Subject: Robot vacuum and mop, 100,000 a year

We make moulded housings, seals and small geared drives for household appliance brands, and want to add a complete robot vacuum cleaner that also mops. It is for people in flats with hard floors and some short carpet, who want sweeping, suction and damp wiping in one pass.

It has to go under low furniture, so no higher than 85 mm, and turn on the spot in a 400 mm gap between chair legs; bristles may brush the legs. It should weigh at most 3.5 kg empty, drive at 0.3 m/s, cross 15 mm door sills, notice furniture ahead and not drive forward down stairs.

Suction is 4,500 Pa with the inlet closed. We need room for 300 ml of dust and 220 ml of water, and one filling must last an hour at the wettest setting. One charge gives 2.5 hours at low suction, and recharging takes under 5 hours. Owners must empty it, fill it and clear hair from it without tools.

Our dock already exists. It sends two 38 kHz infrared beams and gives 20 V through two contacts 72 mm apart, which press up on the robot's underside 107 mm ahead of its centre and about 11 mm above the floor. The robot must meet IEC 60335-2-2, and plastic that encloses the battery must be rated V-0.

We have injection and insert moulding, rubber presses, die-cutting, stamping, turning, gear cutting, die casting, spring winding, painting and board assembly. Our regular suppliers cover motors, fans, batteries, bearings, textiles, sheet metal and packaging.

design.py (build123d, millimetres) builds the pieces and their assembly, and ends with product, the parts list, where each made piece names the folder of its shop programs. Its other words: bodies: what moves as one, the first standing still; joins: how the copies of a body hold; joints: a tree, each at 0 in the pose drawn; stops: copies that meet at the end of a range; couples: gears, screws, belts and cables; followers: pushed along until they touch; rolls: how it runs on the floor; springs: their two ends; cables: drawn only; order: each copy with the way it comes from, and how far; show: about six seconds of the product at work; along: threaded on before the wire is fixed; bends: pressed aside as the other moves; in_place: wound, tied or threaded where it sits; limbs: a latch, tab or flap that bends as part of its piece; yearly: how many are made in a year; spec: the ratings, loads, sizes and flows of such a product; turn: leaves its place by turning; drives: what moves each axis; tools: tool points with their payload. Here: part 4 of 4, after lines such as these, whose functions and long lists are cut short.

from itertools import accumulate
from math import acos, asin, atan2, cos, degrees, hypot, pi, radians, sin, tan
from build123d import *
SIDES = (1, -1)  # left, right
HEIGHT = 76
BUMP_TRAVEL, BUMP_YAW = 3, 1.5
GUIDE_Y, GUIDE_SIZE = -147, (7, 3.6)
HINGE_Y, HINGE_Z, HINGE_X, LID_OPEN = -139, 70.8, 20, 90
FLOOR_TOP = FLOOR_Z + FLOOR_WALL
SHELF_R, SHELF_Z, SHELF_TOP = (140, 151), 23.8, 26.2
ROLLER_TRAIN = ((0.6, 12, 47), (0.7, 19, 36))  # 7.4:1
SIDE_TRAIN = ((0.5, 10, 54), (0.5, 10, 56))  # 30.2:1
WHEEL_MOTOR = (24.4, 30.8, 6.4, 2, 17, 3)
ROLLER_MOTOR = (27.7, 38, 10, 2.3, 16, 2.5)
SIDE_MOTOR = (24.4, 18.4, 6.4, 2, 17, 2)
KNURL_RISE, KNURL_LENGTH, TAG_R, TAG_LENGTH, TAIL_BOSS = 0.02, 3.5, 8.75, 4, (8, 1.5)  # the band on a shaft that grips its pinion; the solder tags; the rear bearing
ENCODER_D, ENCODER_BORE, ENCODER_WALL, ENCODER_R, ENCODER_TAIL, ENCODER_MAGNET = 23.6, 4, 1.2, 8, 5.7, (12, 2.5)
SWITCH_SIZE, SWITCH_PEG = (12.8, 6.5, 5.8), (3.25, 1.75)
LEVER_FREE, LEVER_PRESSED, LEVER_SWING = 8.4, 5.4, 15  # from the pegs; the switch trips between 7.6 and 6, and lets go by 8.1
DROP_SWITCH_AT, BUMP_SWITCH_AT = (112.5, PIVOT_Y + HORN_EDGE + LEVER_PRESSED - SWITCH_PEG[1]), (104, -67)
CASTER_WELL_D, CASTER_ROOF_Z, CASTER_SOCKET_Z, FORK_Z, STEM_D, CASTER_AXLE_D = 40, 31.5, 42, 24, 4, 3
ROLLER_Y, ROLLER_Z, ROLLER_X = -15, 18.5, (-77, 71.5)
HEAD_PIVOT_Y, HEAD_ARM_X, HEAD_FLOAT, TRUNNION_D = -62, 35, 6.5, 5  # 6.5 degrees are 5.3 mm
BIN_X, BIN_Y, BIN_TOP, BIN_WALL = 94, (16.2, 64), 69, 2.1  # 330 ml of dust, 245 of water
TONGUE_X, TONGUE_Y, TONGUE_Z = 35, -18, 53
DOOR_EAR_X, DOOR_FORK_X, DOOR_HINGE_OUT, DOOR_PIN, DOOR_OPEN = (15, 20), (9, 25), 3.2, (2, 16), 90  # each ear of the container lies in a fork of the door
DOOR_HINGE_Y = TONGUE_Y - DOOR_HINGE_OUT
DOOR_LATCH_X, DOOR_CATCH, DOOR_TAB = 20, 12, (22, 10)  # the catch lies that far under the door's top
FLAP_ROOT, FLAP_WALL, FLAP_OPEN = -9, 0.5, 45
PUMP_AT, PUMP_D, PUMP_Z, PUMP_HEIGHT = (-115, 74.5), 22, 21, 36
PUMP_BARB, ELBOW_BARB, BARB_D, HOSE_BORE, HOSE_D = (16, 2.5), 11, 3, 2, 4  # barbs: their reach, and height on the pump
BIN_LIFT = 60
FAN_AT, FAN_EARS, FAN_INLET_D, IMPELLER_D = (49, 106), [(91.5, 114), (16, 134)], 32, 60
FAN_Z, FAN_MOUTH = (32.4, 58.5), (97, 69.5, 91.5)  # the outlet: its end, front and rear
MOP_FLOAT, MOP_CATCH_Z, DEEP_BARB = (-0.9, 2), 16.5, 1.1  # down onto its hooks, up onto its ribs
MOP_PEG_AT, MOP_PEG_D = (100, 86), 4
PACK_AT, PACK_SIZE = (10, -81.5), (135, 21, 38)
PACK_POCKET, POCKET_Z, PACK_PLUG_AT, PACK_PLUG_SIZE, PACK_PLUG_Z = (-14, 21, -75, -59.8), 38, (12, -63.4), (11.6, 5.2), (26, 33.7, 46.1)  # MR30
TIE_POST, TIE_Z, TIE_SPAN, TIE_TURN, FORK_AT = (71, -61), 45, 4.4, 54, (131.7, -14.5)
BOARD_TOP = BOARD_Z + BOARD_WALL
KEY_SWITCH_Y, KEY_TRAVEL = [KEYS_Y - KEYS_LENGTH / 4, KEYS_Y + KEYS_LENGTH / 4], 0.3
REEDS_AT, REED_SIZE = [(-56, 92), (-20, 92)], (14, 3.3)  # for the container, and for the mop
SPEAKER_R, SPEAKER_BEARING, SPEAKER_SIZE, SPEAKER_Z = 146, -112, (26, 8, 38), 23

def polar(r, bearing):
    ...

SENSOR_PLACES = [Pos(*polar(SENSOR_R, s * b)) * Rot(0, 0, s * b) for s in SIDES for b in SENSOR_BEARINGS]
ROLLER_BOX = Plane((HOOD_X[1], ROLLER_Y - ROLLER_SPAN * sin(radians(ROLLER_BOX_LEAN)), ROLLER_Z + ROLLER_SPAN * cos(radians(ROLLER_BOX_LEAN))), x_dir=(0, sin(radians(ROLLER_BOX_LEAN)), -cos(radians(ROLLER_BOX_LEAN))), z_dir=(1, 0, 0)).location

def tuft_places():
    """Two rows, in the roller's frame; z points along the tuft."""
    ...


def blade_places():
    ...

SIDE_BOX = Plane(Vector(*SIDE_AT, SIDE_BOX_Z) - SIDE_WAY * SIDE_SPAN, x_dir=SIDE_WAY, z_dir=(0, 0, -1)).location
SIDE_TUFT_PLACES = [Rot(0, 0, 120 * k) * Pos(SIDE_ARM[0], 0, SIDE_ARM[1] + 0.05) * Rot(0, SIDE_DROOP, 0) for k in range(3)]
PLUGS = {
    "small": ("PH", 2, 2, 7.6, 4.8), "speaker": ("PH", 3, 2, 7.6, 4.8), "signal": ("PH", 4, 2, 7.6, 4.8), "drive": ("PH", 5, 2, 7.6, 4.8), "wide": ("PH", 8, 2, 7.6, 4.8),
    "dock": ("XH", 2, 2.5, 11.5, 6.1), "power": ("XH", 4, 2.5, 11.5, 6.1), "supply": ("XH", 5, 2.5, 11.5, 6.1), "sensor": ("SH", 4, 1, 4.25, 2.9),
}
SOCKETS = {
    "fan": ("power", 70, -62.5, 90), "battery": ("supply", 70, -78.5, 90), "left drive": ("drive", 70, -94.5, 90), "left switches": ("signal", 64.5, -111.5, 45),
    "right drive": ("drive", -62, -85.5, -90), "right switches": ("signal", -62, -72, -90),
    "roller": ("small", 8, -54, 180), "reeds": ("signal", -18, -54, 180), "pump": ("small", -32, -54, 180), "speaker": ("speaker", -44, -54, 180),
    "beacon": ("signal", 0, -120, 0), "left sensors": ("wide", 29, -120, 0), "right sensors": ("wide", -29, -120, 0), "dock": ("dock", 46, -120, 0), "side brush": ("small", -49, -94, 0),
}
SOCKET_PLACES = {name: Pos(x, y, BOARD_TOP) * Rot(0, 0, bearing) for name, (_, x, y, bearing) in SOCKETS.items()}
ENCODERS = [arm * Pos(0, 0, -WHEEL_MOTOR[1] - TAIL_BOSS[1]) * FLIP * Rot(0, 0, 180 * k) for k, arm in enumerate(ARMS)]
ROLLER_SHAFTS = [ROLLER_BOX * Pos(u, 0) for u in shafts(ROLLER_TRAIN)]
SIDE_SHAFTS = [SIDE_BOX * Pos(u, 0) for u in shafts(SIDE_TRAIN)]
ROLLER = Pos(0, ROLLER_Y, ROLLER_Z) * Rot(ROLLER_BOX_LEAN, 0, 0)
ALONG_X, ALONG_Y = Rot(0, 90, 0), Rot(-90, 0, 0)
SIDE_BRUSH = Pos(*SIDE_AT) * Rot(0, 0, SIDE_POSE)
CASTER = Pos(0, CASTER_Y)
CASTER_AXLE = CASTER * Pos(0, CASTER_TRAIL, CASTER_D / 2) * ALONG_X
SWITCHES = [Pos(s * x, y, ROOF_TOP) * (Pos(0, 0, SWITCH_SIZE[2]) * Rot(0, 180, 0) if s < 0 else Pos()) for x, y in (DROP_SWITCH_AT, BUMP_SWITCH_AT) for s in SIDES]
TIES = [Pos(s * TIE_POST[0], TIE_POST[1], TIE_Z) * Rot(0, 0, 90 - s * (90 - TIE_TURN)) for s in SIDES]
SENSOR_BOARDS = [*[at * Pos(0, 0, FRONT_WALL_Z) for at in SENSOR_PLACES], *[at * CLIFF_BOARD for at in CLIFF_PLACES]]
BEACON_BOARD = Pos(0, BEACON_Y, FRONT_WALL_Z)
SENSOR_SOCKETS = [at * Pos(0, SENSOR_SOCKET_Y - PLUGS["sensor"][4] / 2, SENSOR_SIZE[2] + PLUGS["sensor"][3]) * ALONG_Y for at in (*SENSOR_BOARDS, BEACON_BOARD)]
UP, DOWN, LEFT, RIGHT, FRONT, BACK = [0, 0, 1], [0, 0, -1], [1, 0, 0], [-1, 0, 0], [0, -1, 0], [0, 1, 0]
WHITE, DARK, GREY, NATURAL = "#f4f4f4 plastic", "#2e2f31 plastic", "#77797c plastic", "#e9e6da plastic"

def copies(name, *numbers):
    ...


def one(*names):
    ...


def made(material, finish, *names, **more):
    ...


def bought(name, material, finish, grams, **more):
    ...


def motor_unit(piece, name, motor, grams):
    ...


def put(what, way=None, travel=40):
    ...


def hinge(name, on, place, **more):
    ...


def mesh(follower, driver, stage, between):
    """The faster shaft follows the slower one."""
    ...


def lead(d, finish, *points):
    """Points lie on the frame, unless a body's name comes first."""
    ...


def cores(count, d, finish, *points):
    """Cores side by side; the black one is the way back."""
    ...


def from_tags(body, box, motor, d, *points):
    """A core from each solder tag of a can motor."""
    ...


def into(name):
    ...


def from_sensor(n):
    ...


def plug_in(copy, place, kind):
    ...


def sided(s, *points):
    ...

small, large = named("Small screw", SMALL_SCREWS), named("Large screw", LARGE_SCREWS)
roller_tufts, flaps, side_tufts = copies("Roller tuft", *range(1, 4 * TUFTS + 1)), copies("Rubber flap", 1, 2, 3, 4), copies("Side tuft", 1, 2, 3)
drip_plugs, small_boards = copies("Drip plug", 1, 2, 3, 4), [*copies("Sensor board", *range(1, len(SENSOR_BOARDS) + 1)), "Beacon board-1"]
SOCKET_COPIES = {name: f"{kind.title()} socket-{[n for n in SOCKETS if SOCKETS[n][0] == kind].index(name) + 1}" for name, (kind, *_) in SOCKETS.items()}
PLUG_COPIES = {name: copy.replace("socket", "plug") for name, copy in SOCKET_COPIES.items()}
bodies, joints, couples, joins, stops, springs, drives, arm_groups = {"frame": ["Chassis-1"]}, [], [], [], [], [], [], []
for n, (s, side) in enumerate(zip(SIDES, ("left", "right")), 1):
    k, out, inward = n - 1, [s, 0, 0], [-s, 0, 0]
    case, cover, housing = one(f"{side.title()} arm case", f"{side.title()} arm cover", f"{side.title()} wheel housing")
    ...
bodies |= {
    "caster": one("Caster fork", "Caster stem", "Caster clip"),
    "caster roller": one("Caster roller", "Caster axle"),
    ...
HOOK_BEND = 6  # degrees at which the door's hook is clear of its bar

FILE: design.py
limbs = [
    {"name": "door hook", "of": "Bin door-1", "box": [[DOOR_LATCH_X - 5, BIN_Y[1] - 0.5, 50], [DOOR_LATCH_X + 5, BIN_Y[1] + 4, BIN_TOP - 0.3]], "at": [DOOR_LATCH_X, BIN_Y[1] + 1.8, BIN_TOP - 0.3], "axis": LEFT, "range": [0, HOOK_BEND]},
    {"name": "inlet flap", "of": "Inlet flap-1", "box": [[-TONGUE_X, FLAP_ROOT, TONGUE_Z], [TONGUE_X, BIN_Y[0], BIN_TOP]], "at": [0, FLAP_ROOT, TONGUE_Z + BIN_WALL + FLAP_WALL], "axis": LEFT, "range": [0, FLAP_OPEN]},
]
joints += [
    hinge("caster", "frame", CASTER * Pos(0, 0, CASTER_ROOF_Z + 5)),
    hinge("caster roller", "caster", CASTER_AXLE),
    hinge("brush head", "frame", Pos(0, HEAD_PIVOT_Y, ROLLER_Z) * ALONG_X, range=[0, HEAD_FLOAT], holds_by="load"),  # its weight keeps it down, and a carpet lifts it
    *[hinge(name, "brush head", at) for name, at in zip(("roller motor", "roller cluster", "roller"), ROLLER_SHAFTS)],
    *[{**hinge(name, "frame", at), "axis": UP} for name, at in zip(("side motor", "side cluster", "side brush"), SIDE_SHAFTS)],
    hinge("fan", "frame", Pos(*FAN_AT, FAN_Z[1])),
    {"name": "bumper", "type": "turn-slide", "on": "frame", "moves": "bumper", "at": [0, GUIDE_Y, SHELF_Z + 1], "axis": [0, 1, 0], "about": UP, "range": {"slide": [0, BUMP_TRAVEL], "turn": [-BUMP_YAW, BUMP_YAW]}},
    hinge("lid", "frame", Pos(0, HINGE_Y, HINGE_Z) * ALONG_X, range=[0, LID_OPEN], holds_by="hand"),  # magnets hold it shut, and the rubber detent open
    {"name": "container", "type": "slide", "on": "frame", "moves": "container", "at": [0, sum(BIN_Y) / 2, FLOOR_TOP], "axis": UP, "range": [0, BIN_LIFT], "comes_out": True, "holds_by": "hand", "after": {"lid": LID_OPEN}},
    hinge("bin door", "container", Pos(0, DOOR_HINGE_Y, BIN_TOP) * ALONG_X, range=[0, DOOR_OPEN], holds_by="hand", after={"lid": LID_OPEN, "container": BIN_LIFT, "door hook": HOOK_BEND}),
    {"name": "mop", "type": "slide", "on": "frame", "moves": "mop", "at": [0, MOP_PEG_AT[1], FLOOR_TOP], "axis": UP, "range": list(MOP_FLOAT), "holds_by": "load", "lifted": True},  # springs and weight press it on the floor with 4 N
    *[{"name": name, "type": "slide", "on": "frame", "moves": name, "at": [0, y, BOARD_TOP + 3], "axis": DOWN, "range": [0, KEY_TRAVEL], "holds_by": [f"Key switch-{n}", f"Key stem-{n}"]} for n, (name, y) in enumerate(zip(("home key", "start key"), KEY_SWITCH_Y), 1)],
]
LEVERS = {"left drop switch": "Left arm case-1", "right drop switch": "Right arm case-1", "left bump switch": "Bumper-1", "right bump switch": "Bumper-1"}  # and what trips each
bodies |= {name: [f"Microswitch lever-{n}"] for n, name in enumerate(LEVERS, 1)}
joints += [hinge(name, "frame", at * Pos(-5.7, -SWITCH_SIZE[1] / 2, SWITCH_SIZE[2] / 2), range=[0, LEVER_SWING]) for name, at in zip(LEVERS, SWITCHES)]
couples += [
    mesh("roller cluster", "roller", ROLLER_TRAIN[1], one("Roller cluster gear", "Roller gear")), mesh("roller motor", "roller cluster", ROLLER_TRAIN[0], one("Roller pinion", "Roller cluster gear")),
    mesh("side cluster", "side brush", SIDE_TRAIN[1], one("Side cluster gear", "Side gear")), mesh("side motor", "side cluster", SIDE_TRAIN[0], one("Side pinion", "Side cluster gear")),
]
stops += [
    {"joint": "brush head", "at": 0, "between": one("Brush housing", "Chassis")}, {"joint": "brush head", "at": HEAD_FLOAT, "between": one("Brush housing", "Top cover")},
    *[{"joint": "lid", "at": at, "between": one("Lid", "Top cover")} for at in (0, LID_OPEN)],
    *[{"joint": "bin door", "at": at, "between": one("Bin door", "Container")} for at in (0, DOOR_OPEN)],
    *[{"joint": "mop", "at": at, "between": one("Mop plate", "Chassis")} for at in MOP_FLOAT],
    *[{"joint": "bumper.slide", "at": at, "between": one("Bumper strip", "Chassis")} for at in (0, BUMP_TRAVEL)],  # the wheel housings take a knock beside the switches, and the top cover's skirts end the yaw
]
drives += [
    {"joint": "roller", "by": one("Roller motor", "Roller motor shaft"), "rated": 0.05, "peak": 0.12, "speed": 7200, "brake": False},  # 1,200 rpm; the controller cuts it at 2 A
    {"joint": "side brush", "by": one("Side motor", "Side motor shaft"), "rated": 0.03, "peak": 0.1, "speed": 1100, "brake": False},  # 185 rpm
    {"joint": "fan", "by": one("Blower", "Impeller"), "rated": 0.01, "peak": 0.02, "speed": 162000, "brake": False},  # 27,000 rpm: 85 m/s at the tip, for 4500 Pa
]
joins += [
    *[[*one(a, b), how] for a, b, how in (
        ("Window", "Bumper", "glue"), ("Magnet", "Top cover", "glue"), ("Caster stem", "Caster fork", "press"), ("Caster axle", "Caster roller", "press"), ("Caster clip", "Caster stem", "snap"),
        ("Scraper", "Brush guard", "glue"), ("Lid detent", "Chassis", "glue"), ("Duct gasket", "Chassis", "glue"), ("Battery socket", "Chassis", "glue"), ("Battery plug", "Battery socket", "press"),
        ("Bellows", "Brush housing", "glue"), ("Roller pinion", "Roller motor shaft", "press"), ("Side pinion", "Side motor shaft", "press"),
        ("Roller plug", "Roller core", "press"), ("Felt washer", "Roller plug", "glue"), ("Roller pin", "Roller plug", "press"), ("Door seal", "Bin door", "press"), ("Inlet flap", "Container", "glue"),
        ("Roller gear pin", "Roller gear", "press"), ("Small bearing inner ring", "Roller gear pin", "press"), ("Small bearing outer ring", "Roller gear cover", "press"), ("Wick", "Mop plate", "glue"),
        ("Fill plug", "Tank top", "press"), ("Tank valve", "Container", "press"), ("Bin gasket", "Duct cover", "glue"), ("Fan gasket", "Duct cover", "glue"), ("Exhaust duct", "Blower", "press"),
        ("Exhaust foam filter", "Exhaust duct", "glue"), ("Pump", "Chassis", "press"), ("Speaker", "Chassis", "press"), ("Water inlet", "Chassis", "glue"), ("Water nozzle", "Chassis", "glue"))],
    *[[*one(*ends), "snap"] for ends in (("Brush guard", "Brush housing"), ("Mop plate", "Chassis"), ("Bin door", "Container"), ("Caster axle", "Caster fork"), ("Bearing cap", "Roller pin"), ("Side brush", "Side gear"))],  # ramped both ways: the user pulls them off
    ["Tank top-1", "Container-1", "weld"],  # by ultrasound; its energy director melts away
    *[[c, "Roller core-1", "press"] for c in roller_tufts],  # each is folded round a wire staple on the floor of its hole
    *[[f"Loop tape-{n}", "Mop pad-1", "sew"] for n in (1, 2)],  # the loops lie in the hooks and peel off with the pad
    *[[f"Magnet-{n}", holder, "glue"] for n, holder in enumerate(one("Lid", "Container", "Mop plate"), 2)], *[[c, "Mop plate-1", "press"] for c in drip_plugs],
    ["Felt washer-2", "Roller core-1", "glue"], ["Bearing outer ring-5", "Roller gear case-1", "press"], ["Bearing inner ring-5", "Roller gear-1", "press"],
    *[[*one(tube, end), "press"] for tube, elbow in (("Suction hose", "Water inlet"), ("Delivery hose", "Water nozzle")) for end in ("Pump", elbow)],
    *[[c, "Roller core-1", "glue"] for c in flaps], *[["Side brush-1", c, "overmould"] for c in side_tufts],
    *[join for n in (1, 2) for join in (
        [f"Hinge pin-{n}", "Top cover-1", "press"], [f"Key-{n}", f"Key stem-{n}", "press"], [f"Key switch-{n}", "Main board-1", "solder"], [f"Battery pad-{n}", "Chassis-1", "glue"], [f"Hook tape-{n}", "Mop plate-1", "glue"],
        [f"Door pin-{n}", "Bin door-1", "press"], [f"Filter seal-{n}", "Filter-1", "glue"], [f"Bumper spring-{n}", "Bumper-1", "press"], [f"Mop spring-{n}", "Mop plate-1", "press"], [f"Reed sensor-{n}", "Chassis-1", "glue"])],
    *[join for n in (1, 2, 3, 4) for join in ([f"Cliff holder-{n}", "Chassis-1", "press"], [f"Sensor board-{n + 6}", f"Cliff holder-{n}", "glue"], *[[c, f"Cliff holder-{n}", "glue"] for c in copies("Cliff window", 2 * n - 1, 2 * n)])],
    *[join for n, board in enumerate(small_boards, 1) for join in ([f"Sensor socket-{n}", board, "solder"], [f"Sensor plug-{n}", f"Sensor socket-{n}", "press"])],
    *[join for name in SOCKETS for join in ([SOCKET_COPIES[name], "Main board-1", "solder"], [PLUG_COPIES[name], SOCKET_COPIES[name], "press"])],
]

# Supply rails
#   DOCK   20 V, 0.7 A, 2 A fuse: charge contacts -> "dock" plug -> BQ24610 charger, which needs no firmware: 0.67 A to 16.8 V, precharge, timer, and the pack's thermistor.
#   CELLS  14.4 V (12 to 16.8), 7 A fuse: pack with its protection board and thermistor -> MR30 plug in the bay -> "battery" plug. Switched off, it gives under 0.1 mA.
#   VBAT   5 A at most, from CELLS through a MOSFET that the start key turns on and the controller holds on.
#   3V3    0.5 A, by a step-down converter from VBAT or DOCK, so that a flat robot wakes on its dock: controller, radio, gyroscope, encoders, infrared boards.
# Drives, all on VBAT
#   Wheel motors, 1.2 A at stall: a DRV8870 bridge each; the "drive" plugs also carry the encoder of their side.
#   Roller 1 A, side brush 0.2 A, pump 0.15 A: a low-side MOSFET and a "small" plug each. Speaker: an amplifier on 3V3. Fan, 2.8 A: own driver, with PWM and speed wires.
# Inputs
#   "sensors" plugs: a loom to five boards each, which is plugged in last. Each is read with its emitter on and off; a floor sensor that shows no difference reports a drop.
#   "beacon" plug: the dock's two receivers. "switches" plugs: bumper and drop switch of a side. "reeds" plug: no fan or roller without the container, and no pump without the mop.
#   Either key stops all drives, and so does a wheel that has hung for 0.5 s, which is longer than a sill takes.
# Solder tags are sleeved, and cores that share a pin are spliced
TO_BOARD = [(124, -30, 65.5), (108, -37, 65.5), (96, -50, 65.5)]
OVER_HOUSING = [(131, 40, 62), (132, 20, 61), *[(FORK_AT[0], FORK_AT[1] + dy, 65) for dy in (6, -4)], *TO_BOARD]
FROM_PUMP = [(-118, 61, 63), *sided(-1, *OVER_HOUSING), (-78, -50, 64)]
pole = lambda s, z: (PACK_PLUG_AT[0] + 3.5 * s, PACK_PLUG_AT[1], z)
cables = [
    *[cable for s, d, colour in ((1, 1.8, "red plastic"), (0, 1, "white plastic"), (-1, 1.8, "black plastic")) for cable in (
        lead(d, colour, (-8 - 2 * s, PACK_AT[1] + PACK_SIZE[1] / 2, 33), (-7 - 2 * s, -65.5, 30), (-4 - 2 * s, -63.4, 23), (4, -63.4, 17.5 - 1.5 * s), pole(s, 21), pole(s, PACK_PLUG_Z[0])),
        lead(d, colour, pole(s, PACK_PLUG_Z[2]), pole(s, 50), (22, -65.5, 54 - 1.5 * s), (52, -65.6, 54 - 1.5 * s), (72, -65.5, 54.5 - 1.5 * s), (81, -68, 59 - s), (83, -74, 62.5 - s), (79.5, -78.5, 63.2 - s), *into("battery")))],
    *cores(4, 1.2, "yellow plastic", (FAN_AT[0] + 15, FAN_AT[1] - 4, 63.5), (80, 98, 64), (97, 80, 65), (104, 61, 65.5), (121, 49, 63), *OVER_HOUSING, (86, -60, 63.5), *into("fan")),
    *from_tags("brush head", ROLLER_BOX, ROLLER_MOTOR, 1.3, ("brush head", 27, -33, 53), (14, -38, 61), *into("roller")),
    *from_tags("frame", SIDE_BOX, SIDE_MOTOR, 1, (-53, -108, 66), (-49.5, -104, 63.5), *into("side brush")),
    *cores(2, 1, "blue plastic", (*PUMP_AT, PUMP_Z + PUMP_HEIGHT), (-115.5, 72.5, 61), *FROM_PUMP, (-42, -42, 62), *into("pump")),
    *cores(2, 1, "white plastic", (*polar(SPEAKER_R, SPEAKER_BEARING), SPEAKER_Z + SPEAKER_SIZE[2]), (-134.5, 52, 63.5), *FROM_PUMP[1:], (-52, -44, 62), *into("speaker")),
    *[cable for (x, y), way in zip(REEDS_AT, ([(-65.5, 91, 19), (-66, 85, 21)], [(-31, 91, 19), (-35, 85, 21), (-50, 85.3, 20.5), (-66, 85, 21)])) for cable in cores(
        2, 0.8, "brown plastic", (x - REED_SIZE[0] / 2, y, FLOOR_TOP + 1.6), *way, (-80, 83, 22.7), (-88, 75.5, 22.7), (-96, 74.5, 22.7), (-99.5, 74.5, 30), (-100.5, 73, 50), (-106, 67, 62), *FROM_PUMP, (-30, -41, 62), *into("reeds"))],
    *cores(4, 0.6, "grey plastic", *from_sensor(-1), (0, -128.5, 58.5), *into("beacon")),
    lead(1.3, "red plastic", (51.5, -109, 22.5), (52, -112, 30), (52, -122, 44), (53, -126, 56), (50, -130, 61.5), *into("dock")),
    lead(1.3, "black plastic", (-46, -104, 22.5), (-42, -102, 24.5), (-32, -100, 30), (-20, -99, 38), (0, -100, 40), (30, -104, 42), (50, -120, 46), (53, -126, 56), (50, -130, 61.5), *into("dock")),
]
for k, (s, side) in enumerate(zip(SIDES, ("left", "right"))):
    drive = [*([(85, -66, 61), (87, -76, 63), (87, -88, 62), (81, -94, 62)] if s > 0 else [(-76, -66, 62), (-74, -80, 62)]), *into(f"{side} drive")]
    from_arm = [*[tuple((TIES[k] * Pos(TIE_SPAN, 0, z)).position) for z in (-0.5, 3.5)], *sided(s, (75, -56.5, 54), (80 if s > 0 else 76, -58, 59)), *drive]
    switches = [*sided(s, (89, -62, 62)), *([(90, -76, 63), (86, -95, 64), (77, -113, 62), (72, -117.5, 62)] if s > 0 else [(-78, -66, 63), (-72, -71, 62)]), *into(f"{side} switches")]
    on_encoder = lambda *at: (f"{side} arm", *(ENCODERS[k] * Pos(*at)).position)
    sensors = [*sided(s, (38, -132, 62)), *into(f"{side} sensors")]
    long_way = [*sided(s, *TO_BOARD, (89, -75, 66), (77, -100, 66), (60, -124, 65.5)), *sensors]
    loop = [*sided(s, (24, -124, 53), (22, -127.5, 58), (25, -128, 61)), *into(f"{side} sensors")]
    near, middle, far, front_cliff, side_cliff = (from_sensor(n) for n in (3 * k, 3 * k + 1, 3 * k + 2, 6 + k, 8 + k))
    cables += [
        *[lead(1.2, colour, on_encoder(tag * TAG_R, 0, TAG_LENGTH - TAIL_BOSS[1]), on_encoder(tag * 8, -1.5, 6.5), *from_arm) for tag, colour in zip(SIDES, ("orange plastic", "black plastic"))],
        *cores(3, 0.9, "yellow plastic", on_encoder(0, -ENCODER_R, ENCODER_WALL), on_encoder(0, -8.5, 5.5), *from_arm),
        *cores(2, 0.8, "green plastic", *sided(s, (BUMP_SWITCH_AT[0], BUMP_SWITCH_AT[1] + 6.2, 58), (102, -56.5, 58.5), (96, -56, 60.5)), *switches),
        *cores(2, 0.8, "green plastic", *sided(s, (DROP_SWITCH_AT[0], DROP_SWITCH_AT[1] + 6.2, 58), (109, -30, 58.5), (101, -32, 60), (96, -48, 62)), *switches),
        *cores(4, 0.6, "grey plastic", *near, *sided(s, (43, -132.5, 59)), *sensors),
        *cores(4, 0.6, "grey plastic", *middle, *sided(s, (108, -93, 54.5), (94, -111.5, 54), (80, -121.5, 55), (61, -131, 59)), *sensors),
        *cores(4, 0.6, "grey plastic", *far, *sided(s, (137, -26, 60)), *long_way),
        *cores(4, 0.6, "purple plastic", *front_cliff, *sided(s, (36, -121.5, 39), (30, -122, 47)), *loop),
        *cores(4, 0.6, "purple plastic", *side_cliff, *sided(s, (146.5, -7, 39), (141, -9, 53), (135, -18, 62)), *long_way),
    ]

blower_name, lever_name, key_name, tape_name = "brushless DC motor with blower fan and driver, 14.4 V 40 W 27000 rpm 4500 Pa", "subminiature lever microswitch 30 V 0.1 A, trips at 6.8 +/- 0.8 mm", "tact switch 6 x 6 x 7, 12 V 50 mA", "hook-and-loop tape 12 x 150"

product = {
    "name": "Robot vacuum and mop",
    "yearly": 100000,
    "pieces": {
        **made("PC-ABS V0", DARK, "Chassis", "Battery cover"),
        **made("PC-ABS", WHITE, "Top cover", "Lid", "Bumper", "Key"),
        **made("PC", "#0b0b0c plastic", "Window"),
        **made("PC", "clear", "Cliff window"),
        **made("PC-ABS", DARK, "Bumper strip", "Left wheel housing", "Right wheel housing", "Duct cover", "Side gear case", "Side gear cover", "Pivot cap", "Cliff holder"),
        **made("PC-ABS", GREY, "Left arm case", "Left arm cover", "Right arm case", "Right arm cover", "Brush housing", "Brush guard", "Roller gear case", "Roller gear cover", "Mop plate"),
        **made("ABS", "#f2643c plastic", "Roller core", "Roller plug"),
        **made("PC", "clear", "Container", "Bin door", "Tank top"),
        **made("acetal (POM)", NATURAL, "Second gear", "Axle gear", "Roller cluster gear", "Side cluster gear"),
        **made("PA6", NATURAL, "First gear", "Third gear", "Roller gear", "Side gear"),
        **made("acetal (POM)", DARK, "Hub", "Caster fork", "Bearing cap"),
        **made("PA6", DARK, "Caster roller"),
        **made("TPU", "#232324 rubber", "Tyre", "Side brush"),
        **made("rubber EPDM", "black rubber", "Bellows", "Exhaust duct"),
        **made("rubber NBR", "dark grey rubber", "Rubber flap", "Scraper", "Inlet flap"),
        **made("silicone", "grey rubber", "Fill plug", "Door seal"),
        **made("foam", "black foam", "Bin gasket", "Duct gasket", "Fan gasket", "Exhaust foam filter", "Battery pad", "Filter seal"),
        **made("felt", "grey felt", "Felt washer", "Wick", "Drip plug"),
        **made("fabric", "light grey fabric", "Mop pad"),
        **made("brass C360", "brass", "Wheel pinion", "Roller pinion", "Side pinion"),
        **made("cold-heading steel C10C", "zinc steel", "Caster stem"),
        **made("stainless steel 304", "stainless steel", "Wheel spring", "Bumper spring", "Mop spring"),
        **made("phosphor bronze", "nickel", "Charge contact"),
        **made("FR4", "green", "Main board", "Sensor board", "Beacon board", "Encoder board"),
        **motor_unit("Wheel motor", "RS-370 DC motor 12 V 3 W, double shaft", WHEEL_MOTOR, 56),
        **motor_unit("Roller motor", "RS-385 DC motor 12 V 10 W", ROLLER_MOTOR, 72),
        **motor_unit("Side motor", "RF-310 DC motor 12 V 1.5 W", SIDE_MOTOR, 28),
        "Encoder magnet": bought("4-pole ferrite ring magnet 12 x 2 x 2.5", "ferrite", "dark grey plastic", 1.3),
        "Blower": bought(blower_name, "PBT", "light grey plastic", 105),
        "Impeller": bought(blower_name, "PBT", "black plastic", 45),
        "Battery": bought("lithium-ion battery pack 4S1P 18650 14.4 V 2600 mAh with protection board and thermistor", "PVC sleeve", "blue plastic", 200),
        "Pump": bought("miniature peristaltic water pump 12 V 1 W, 1 to 3 ml/min", "POM", "white plastic", 30),
        "Speaker": bought("boxed speaker 8 ohm 1 W", "ABS", "black plastic", 12),
        "Filter": bought("pleated air filter E11 with mesh prefilter 83 x 30 x 10", "filter paper", "white", 12),
        "Reed sensor": bought("moulded reed switch 14 x 3.3 with leads, 30 V 0.1 A", "epoxy", "black plastic", 0.3),
        "Tank valve": bought("self-sealing slit valve 7", "silicone", "white rubber", 0.3),
        "Water inlet": bought("barbed elbow 2 mm with probe", "PC", "white plastic", 0.6),
        "Water nozzle": bought("barbed drip elbow 2 mm", "PC", "white plastic", 0.6),
        **{name: bought(f"silicone tube 2 x 4, {length} long", "silicone", "clear", round(length / 90, 1), tube=HOSE_D) for name, length in (("Suction hose", 40), ("Delivery hose", 97))},
        "Roller tuft": bought("nylon bristle tuft 2.5 x 12.5", "nylon bristles", "dark grey plastic", 0.06),
        "Side tuft": bought("nylon bristle tuft 3 x 41", "nylon bristles", "#3a3b3c plastic", 0.3, flexible=True),
        "Hook tape": bought(tape_name, "nylon fabric", "black fabric", 0.6),
        "Loop tape": bought(tape_name, "nylon fabric", "white fabric", 0.6),
        **{f"Battery {part}": bought(f"MR30 {part}, 3 poles, 15 A, V-0", "PA6", "yellow plastic", 1) for part in ("plug", "socket")},
        "Cable tie": bought("cable tie 2.5 x 100, cut short", "PA66", "black plastic", 0.1, flexible=True),
        **{name: bought(f"knurled pin {size}", "steel", "steel", grams) for name, size, grams in (
            ("Hinge pin", "2.5 x 16", 0.6), ("Door pin", "2 x 16", 0.4), ("Pivot pin", "4 x 8", 0.8), ("Caster axle", "3 x 24", 1.3), ("Roller gear pin", "3 x 14", 0.8), ("Roller pin", "3 x 16 with neck", 0.8))},
        "Microswitch": bought(lever_name, "PBT", "black plastic", 0.5),
        "Microswitch lever": bought(lever_name, "stainless steel", "stainless steel", 0.1),
        "Key switch": bought(key_name, "PA6", "black plastic", 0.2),
        "Key stem": bought(key_name, "PA6", "black plastic", 0.05),
        **{f"{kind.title()} {part}": bought(f"JST {series} {pins}-pin {what}", "PA6", NATURAL, round(0.025 * pins * pitch**2, 2)) for kind, (series, pins, pitch, *_) in PLUGS.items() for part, what in (("socket", "header"), ("plug", "crimp plug"))},
        # The motor screws have a nylon locking patch
        **{name: {"bought": size} for name, size in {
            "Small screw": "TAPPING 2.2x6.5", "Large screw": "TAPPING 2.9x9.5", "Fan screw": "TAPPING 2.9x13", "Wheel motor screw": "ISO7045 M3x5", "Roller motor screw": "ISO7045 M2.5x5", "Side motor screw": "ISO7045 M2x4",
            "Gear pin": "ISO2338 2x14", "Small bearing inner ring": "BEARING 683", "Small bearing outer ring": "BEARING 683",
            "Bearing inner ring": "BEARING 688", "Bearing outer ring": "BEARING 688", "Caster clip": "DIN6799 3.2", "Magnet": "MAGNET 8x3", "Lid detent": "FOOT 10x4"}.items()},
    },
    "bodies": bodies,
    "joins": joins,
    "joints": joints,
    "stops": stops,
    "couples": couples,
    "followers": [{"joint": name, "between": [*bodies[name], tripper], "toward": -1} for name, tripper in LEVERS.items()],
    "limbs": limbs,
    "springs": springs,
    "bends": [["Bellows-1", "Container-1"], ["Lid detent-1", "Lid-1"], ["Door seal-1", "Container-1"]],
    "drives": drives,
    "tools": [{"on": "Container-1", "at": [-40, 80, 45], "payload_kg": 0.3}],  # water and dust
    "rolls": {"along": FRONT, "wheels": [["left wheel", "Tyre-1"], ["right wheel", "Tyre-2"], ["caster roller", "Caster roller-1"]]},  # 2.5 to 5.5 N on the caster, least with a full tank and no mop
    "cables": cables,
    "order": [
        *arm_groups,
        {"group": "caster roller", "steps": [put("Caster roller-1"), put("Caster axle-1", LEFT, 30)]},
        {"group": "caster", "steps": [put("Caster fork-1"), put("Caster stem-1", DOWN), put("@caster roller", DOWN, 25)]},
        {"group": "roller", "steps": [
            put("Roller core-1"), *[put(c, (ROLLER * at).z_axis.direction, 8) for c, at in zip([*flaps, *roller_tufts], [*blade_places(), *tuft_places()])],
            put("Roller plug-1", RIGHT, 10), put("Roller pin-1", RIGHT, 10), put("Felt washer-1", RIGHT, 12), put("Felt washer-2", LEFT, 12), put("Bearing cap-1", RIGHT, 12)]},
        {"group": "roller drive", "steps": [
            put("Roller gear case-1"), put(["Bearing inner ring-5", "Bearing outer ring-5"], LEFT, 20), put(one("Roller motor", "Roller motor shaft"), RIGHT, 15), put(copies("Roller motor screw", 1, 2), LEFT, 20),
            *[put(c, LEFT, 25) for c in (
                "Roller pinion-1", "Gear pin-7", "Roller cluster gear-1", "Roller gear-1", "Roller gear pin-1", one("Small bearing inner ring", "Small bearing outer ring"), "Roller gear cover-1", small["roller cover"])]]},
        {"group": "guard", "steps": [put("Brush guard-1"), put("Scraper-1", DOWN, 5)]},
        {"group": "head", "steps": [put("Brush housing-1"), put("Bellows-1", UP, 10), put("@roller drive", LEFT, 50), put(small["roller case"], LEFT, 25)]},
        {"group": "side drive", "steps": [
            put("Side gear case-1"), put(one("Side motor", "Side motor shaft"), UP, 15),
            *[put(c, DOWN, 25) for c in (copies("Side motor screw", 1, 2), "Side pinion-1", "Gear pin-8", "Side cluster gear-1", "Side gear-1", "Side gear cover-1", small["side cover"])]]},
        {"group": "side brush", "steps": [put("Side brush-1"), *[put(c, (SIDE_BRUSH * at).x_axis.direction, 8) for c, at in zip(side_tufts, SIDE_TUFT_PLACES)]]},
        {"group": "fan", "steps": [put(one("Blower", "Impeller")), put("Exhaust duct-1", LEFT, 15), put("Exhaust foam filter-1", LEFT, 15)]},
        {"group": "board", "steps": [put("Main board-1"), put(SOCKET_COPIES.values(), UP, 10), *[put([f"Key switch-{n}", f"Key stem-{n}"], UP, 10) for n in (1, 2)], put("Key-1", UP, 10), put("Key-2", UP, 10)]},
        *[{"group": board, "steps": [put(board), put(f"Sensor socket-{n}", at.z_axis.direction, 6)]} for n, (board, at) in enumerate(zip(small_boards, [*SENSOR_BOARDS, BEACON_BOARD]), 1)],
        *[{"group": f"floor sensor {n}", "steps": [put(f"Cliff holder-{n}"), put(copies("Cliff window", 2 * n - 1, 2 * n), DOWN, 5), put(f"@Sensor board-{n + 6}", UP, 12)]} for n in (1, 2, 3, 4)],
        {"group": "filter", "steps": [put("Filter-1"), put(copies("Filter seal", 1, 2), BACK, 5)]},
        {"group": "door", "steps": [put("Bin door-1"), put("Door seal-1", DOWN, 20)]},
        {"group": "container", "steps": [
            put("Container-1"), put(["Tank valve-1", "Magnet-3"], DOWN, 15), put("Tank top-1", UP, 15), put("Fill plug-1", UP, 10), put("Inlet flap-1", UP, 20), put("@filter", UP),
            put("@door", UP, 20), put("Door pin-1", LEFT, 20), put("Door pin-2", RIGHT, 20)]},
        {"group": "water", "steps": [put("Pump-1"), put(one("Suction hose", "Delivery hose"), LEFT, 8), put(one("Water inlet", "Water nozzle"), LEFT, 8)]},
        {"group": "lid", "steps": [put("Lid-1"), put("Magnet-2", DOWN, 8)]},
        {"group": "bumper", "steps": [put("Bumper-1"), put("Window-1", FRONT, 160), put(copies("Bumper spring", 1, 2), BACK, 15)]},
        {"group": "mop", "steps": [
            put("Mop plate-1"), put(drip_plugs, UP, 8), put(["Wick-1", "Magnet-4", *copies("Mop spring", 1, 2)], UP, 8), *[put([f"Hook tape-{n}", f"Loop tape-{n}"], DOWN, 5) for n in (1, 2)], put("Mop pad-1", DOWN, 5)]},
        put("Chassis-1"),
        put("@caster", DOWN), put("Caster clip-1", FRONT, 8), put("Lid detent-1", BACK, 5),
        *[put(c, UP, 70) for c in (
            copies("Charge contact", 1, 2), small["contacts"], *[f"@floor sensor {n}" for n in (1, 2, 3, 4)], copies("Reed sensor", 1, 2), "@water", "Speaker-1", "Battery socket-1",
            "@left arm", "@right arm", "@head", copies("Pivot cap", 1, 2), small["pivot caps"], one("Left wheel housing", "Right wheel housing"), large["housings"],
            *[[f"Microswitch-{n}", f"Microswitch lever-{n}"] for n in (1, 2, 3, 4)], copies("Wheel spring", 1, 2), "@side drive", small["side mounts"],
            "Duct gasket-1", "Duct cover-1", small["duct"], one("Bin gasket", "Fan gasket"), "@fan", copies("Fan screw", 1, 2),
            *[f"@{board}" for board in (*small_boards[:len(SENSOR_PLACES)], small_boards[-1])], small["sensors"], "@board", large["board"])],
        *[plug_in(f"Sensor plug-{n}", at, "sensor") for n, at in enumerate(SENSOR_SOCKETS, 1)],
        *[plug_in(PLUG_COPIES[name], at, SOCKETS[name][0]) for name, at in SOCKET_PLACES.items()],
        {"put": copies("Cable tie", 1, 2), "in_place": "tied"},
        put("Top cover-1", UP, 60), put(large["cover"], DOWN, 60), put("Magnet-1", UP, 10),
        put("@container", UP, 65), put("@lid", UP, 15), put("Hinge pin-1", LEFT, 45), put("Hinge pin-2", RIGHT, 45),
        put("@bumper", FRONT, 190), put("Bumper strip-1", DOWN, 25), put(small["strip"], DOWN, 20),
        *[put(c, DOWN, 50) for c in (copies("Battery pad", 1, 2), "Battery-1", "Battery plug-1", "Battery cover-1", small["battery"], "@side brush", "@mop")],
        {"put": ["@roller"], "turn": {"at": [ROLLER_X[1] - 2.7, ROLLER_Y, ROLLER_Z], "axis": FRONT, "angle": 6.3}, "path": [[-5.6, 0, -0.6], [0, 0, -40]]},
        put("@guard", DOWN, 20),
    ],
    "show": [
        {"move": {"start key": KEY_TRAVEL}, "seconds": 0.3},
        {"move": {"start key": 0, "roll": 300, "side brush": 1080, "roller": 2160, "fan": 5400}, "seconds": 2.5, "steady": True},
        {"move": {"bumper.slide": BUMP_TRAVEL, "brush head": HEAD_FLOAT}, "seconds": 0.4},
        {"move": {"bumper.slide": 0, "brush head": 0, "roll": 200, "caster": 180, "side brush": 1440, "roller": 2880, "fan": 7200}, "seconds": 1},
        {"move": {"lid": LID_OPEN}, "seconds": 1},
        {"move": {"container": BIN_LIFT}, "seconds": 0.8},
        {"move": {"door hook": HOOK_BEND}, "seconds": 0.2},
        {"move": {"bin door": DOOR_OPEN}, "seconds": 0.6},
    ],
    "spec": {
        "size": [320, 320, HEIGHT], "grams": 3000, "volts": 14.4, "watts": 15, "run_hours": 2.5,  # watts: the mean over a charge, at low suction
        "flows": [{"of": "air", "bar": 0.045, "in": [0, -2, 36], "out": [125, 70, 48], "open": {"inlet flap": FLAP_OPEN}, "shut": {"inlet flap": 0}, "bore": 6}],
    },
}
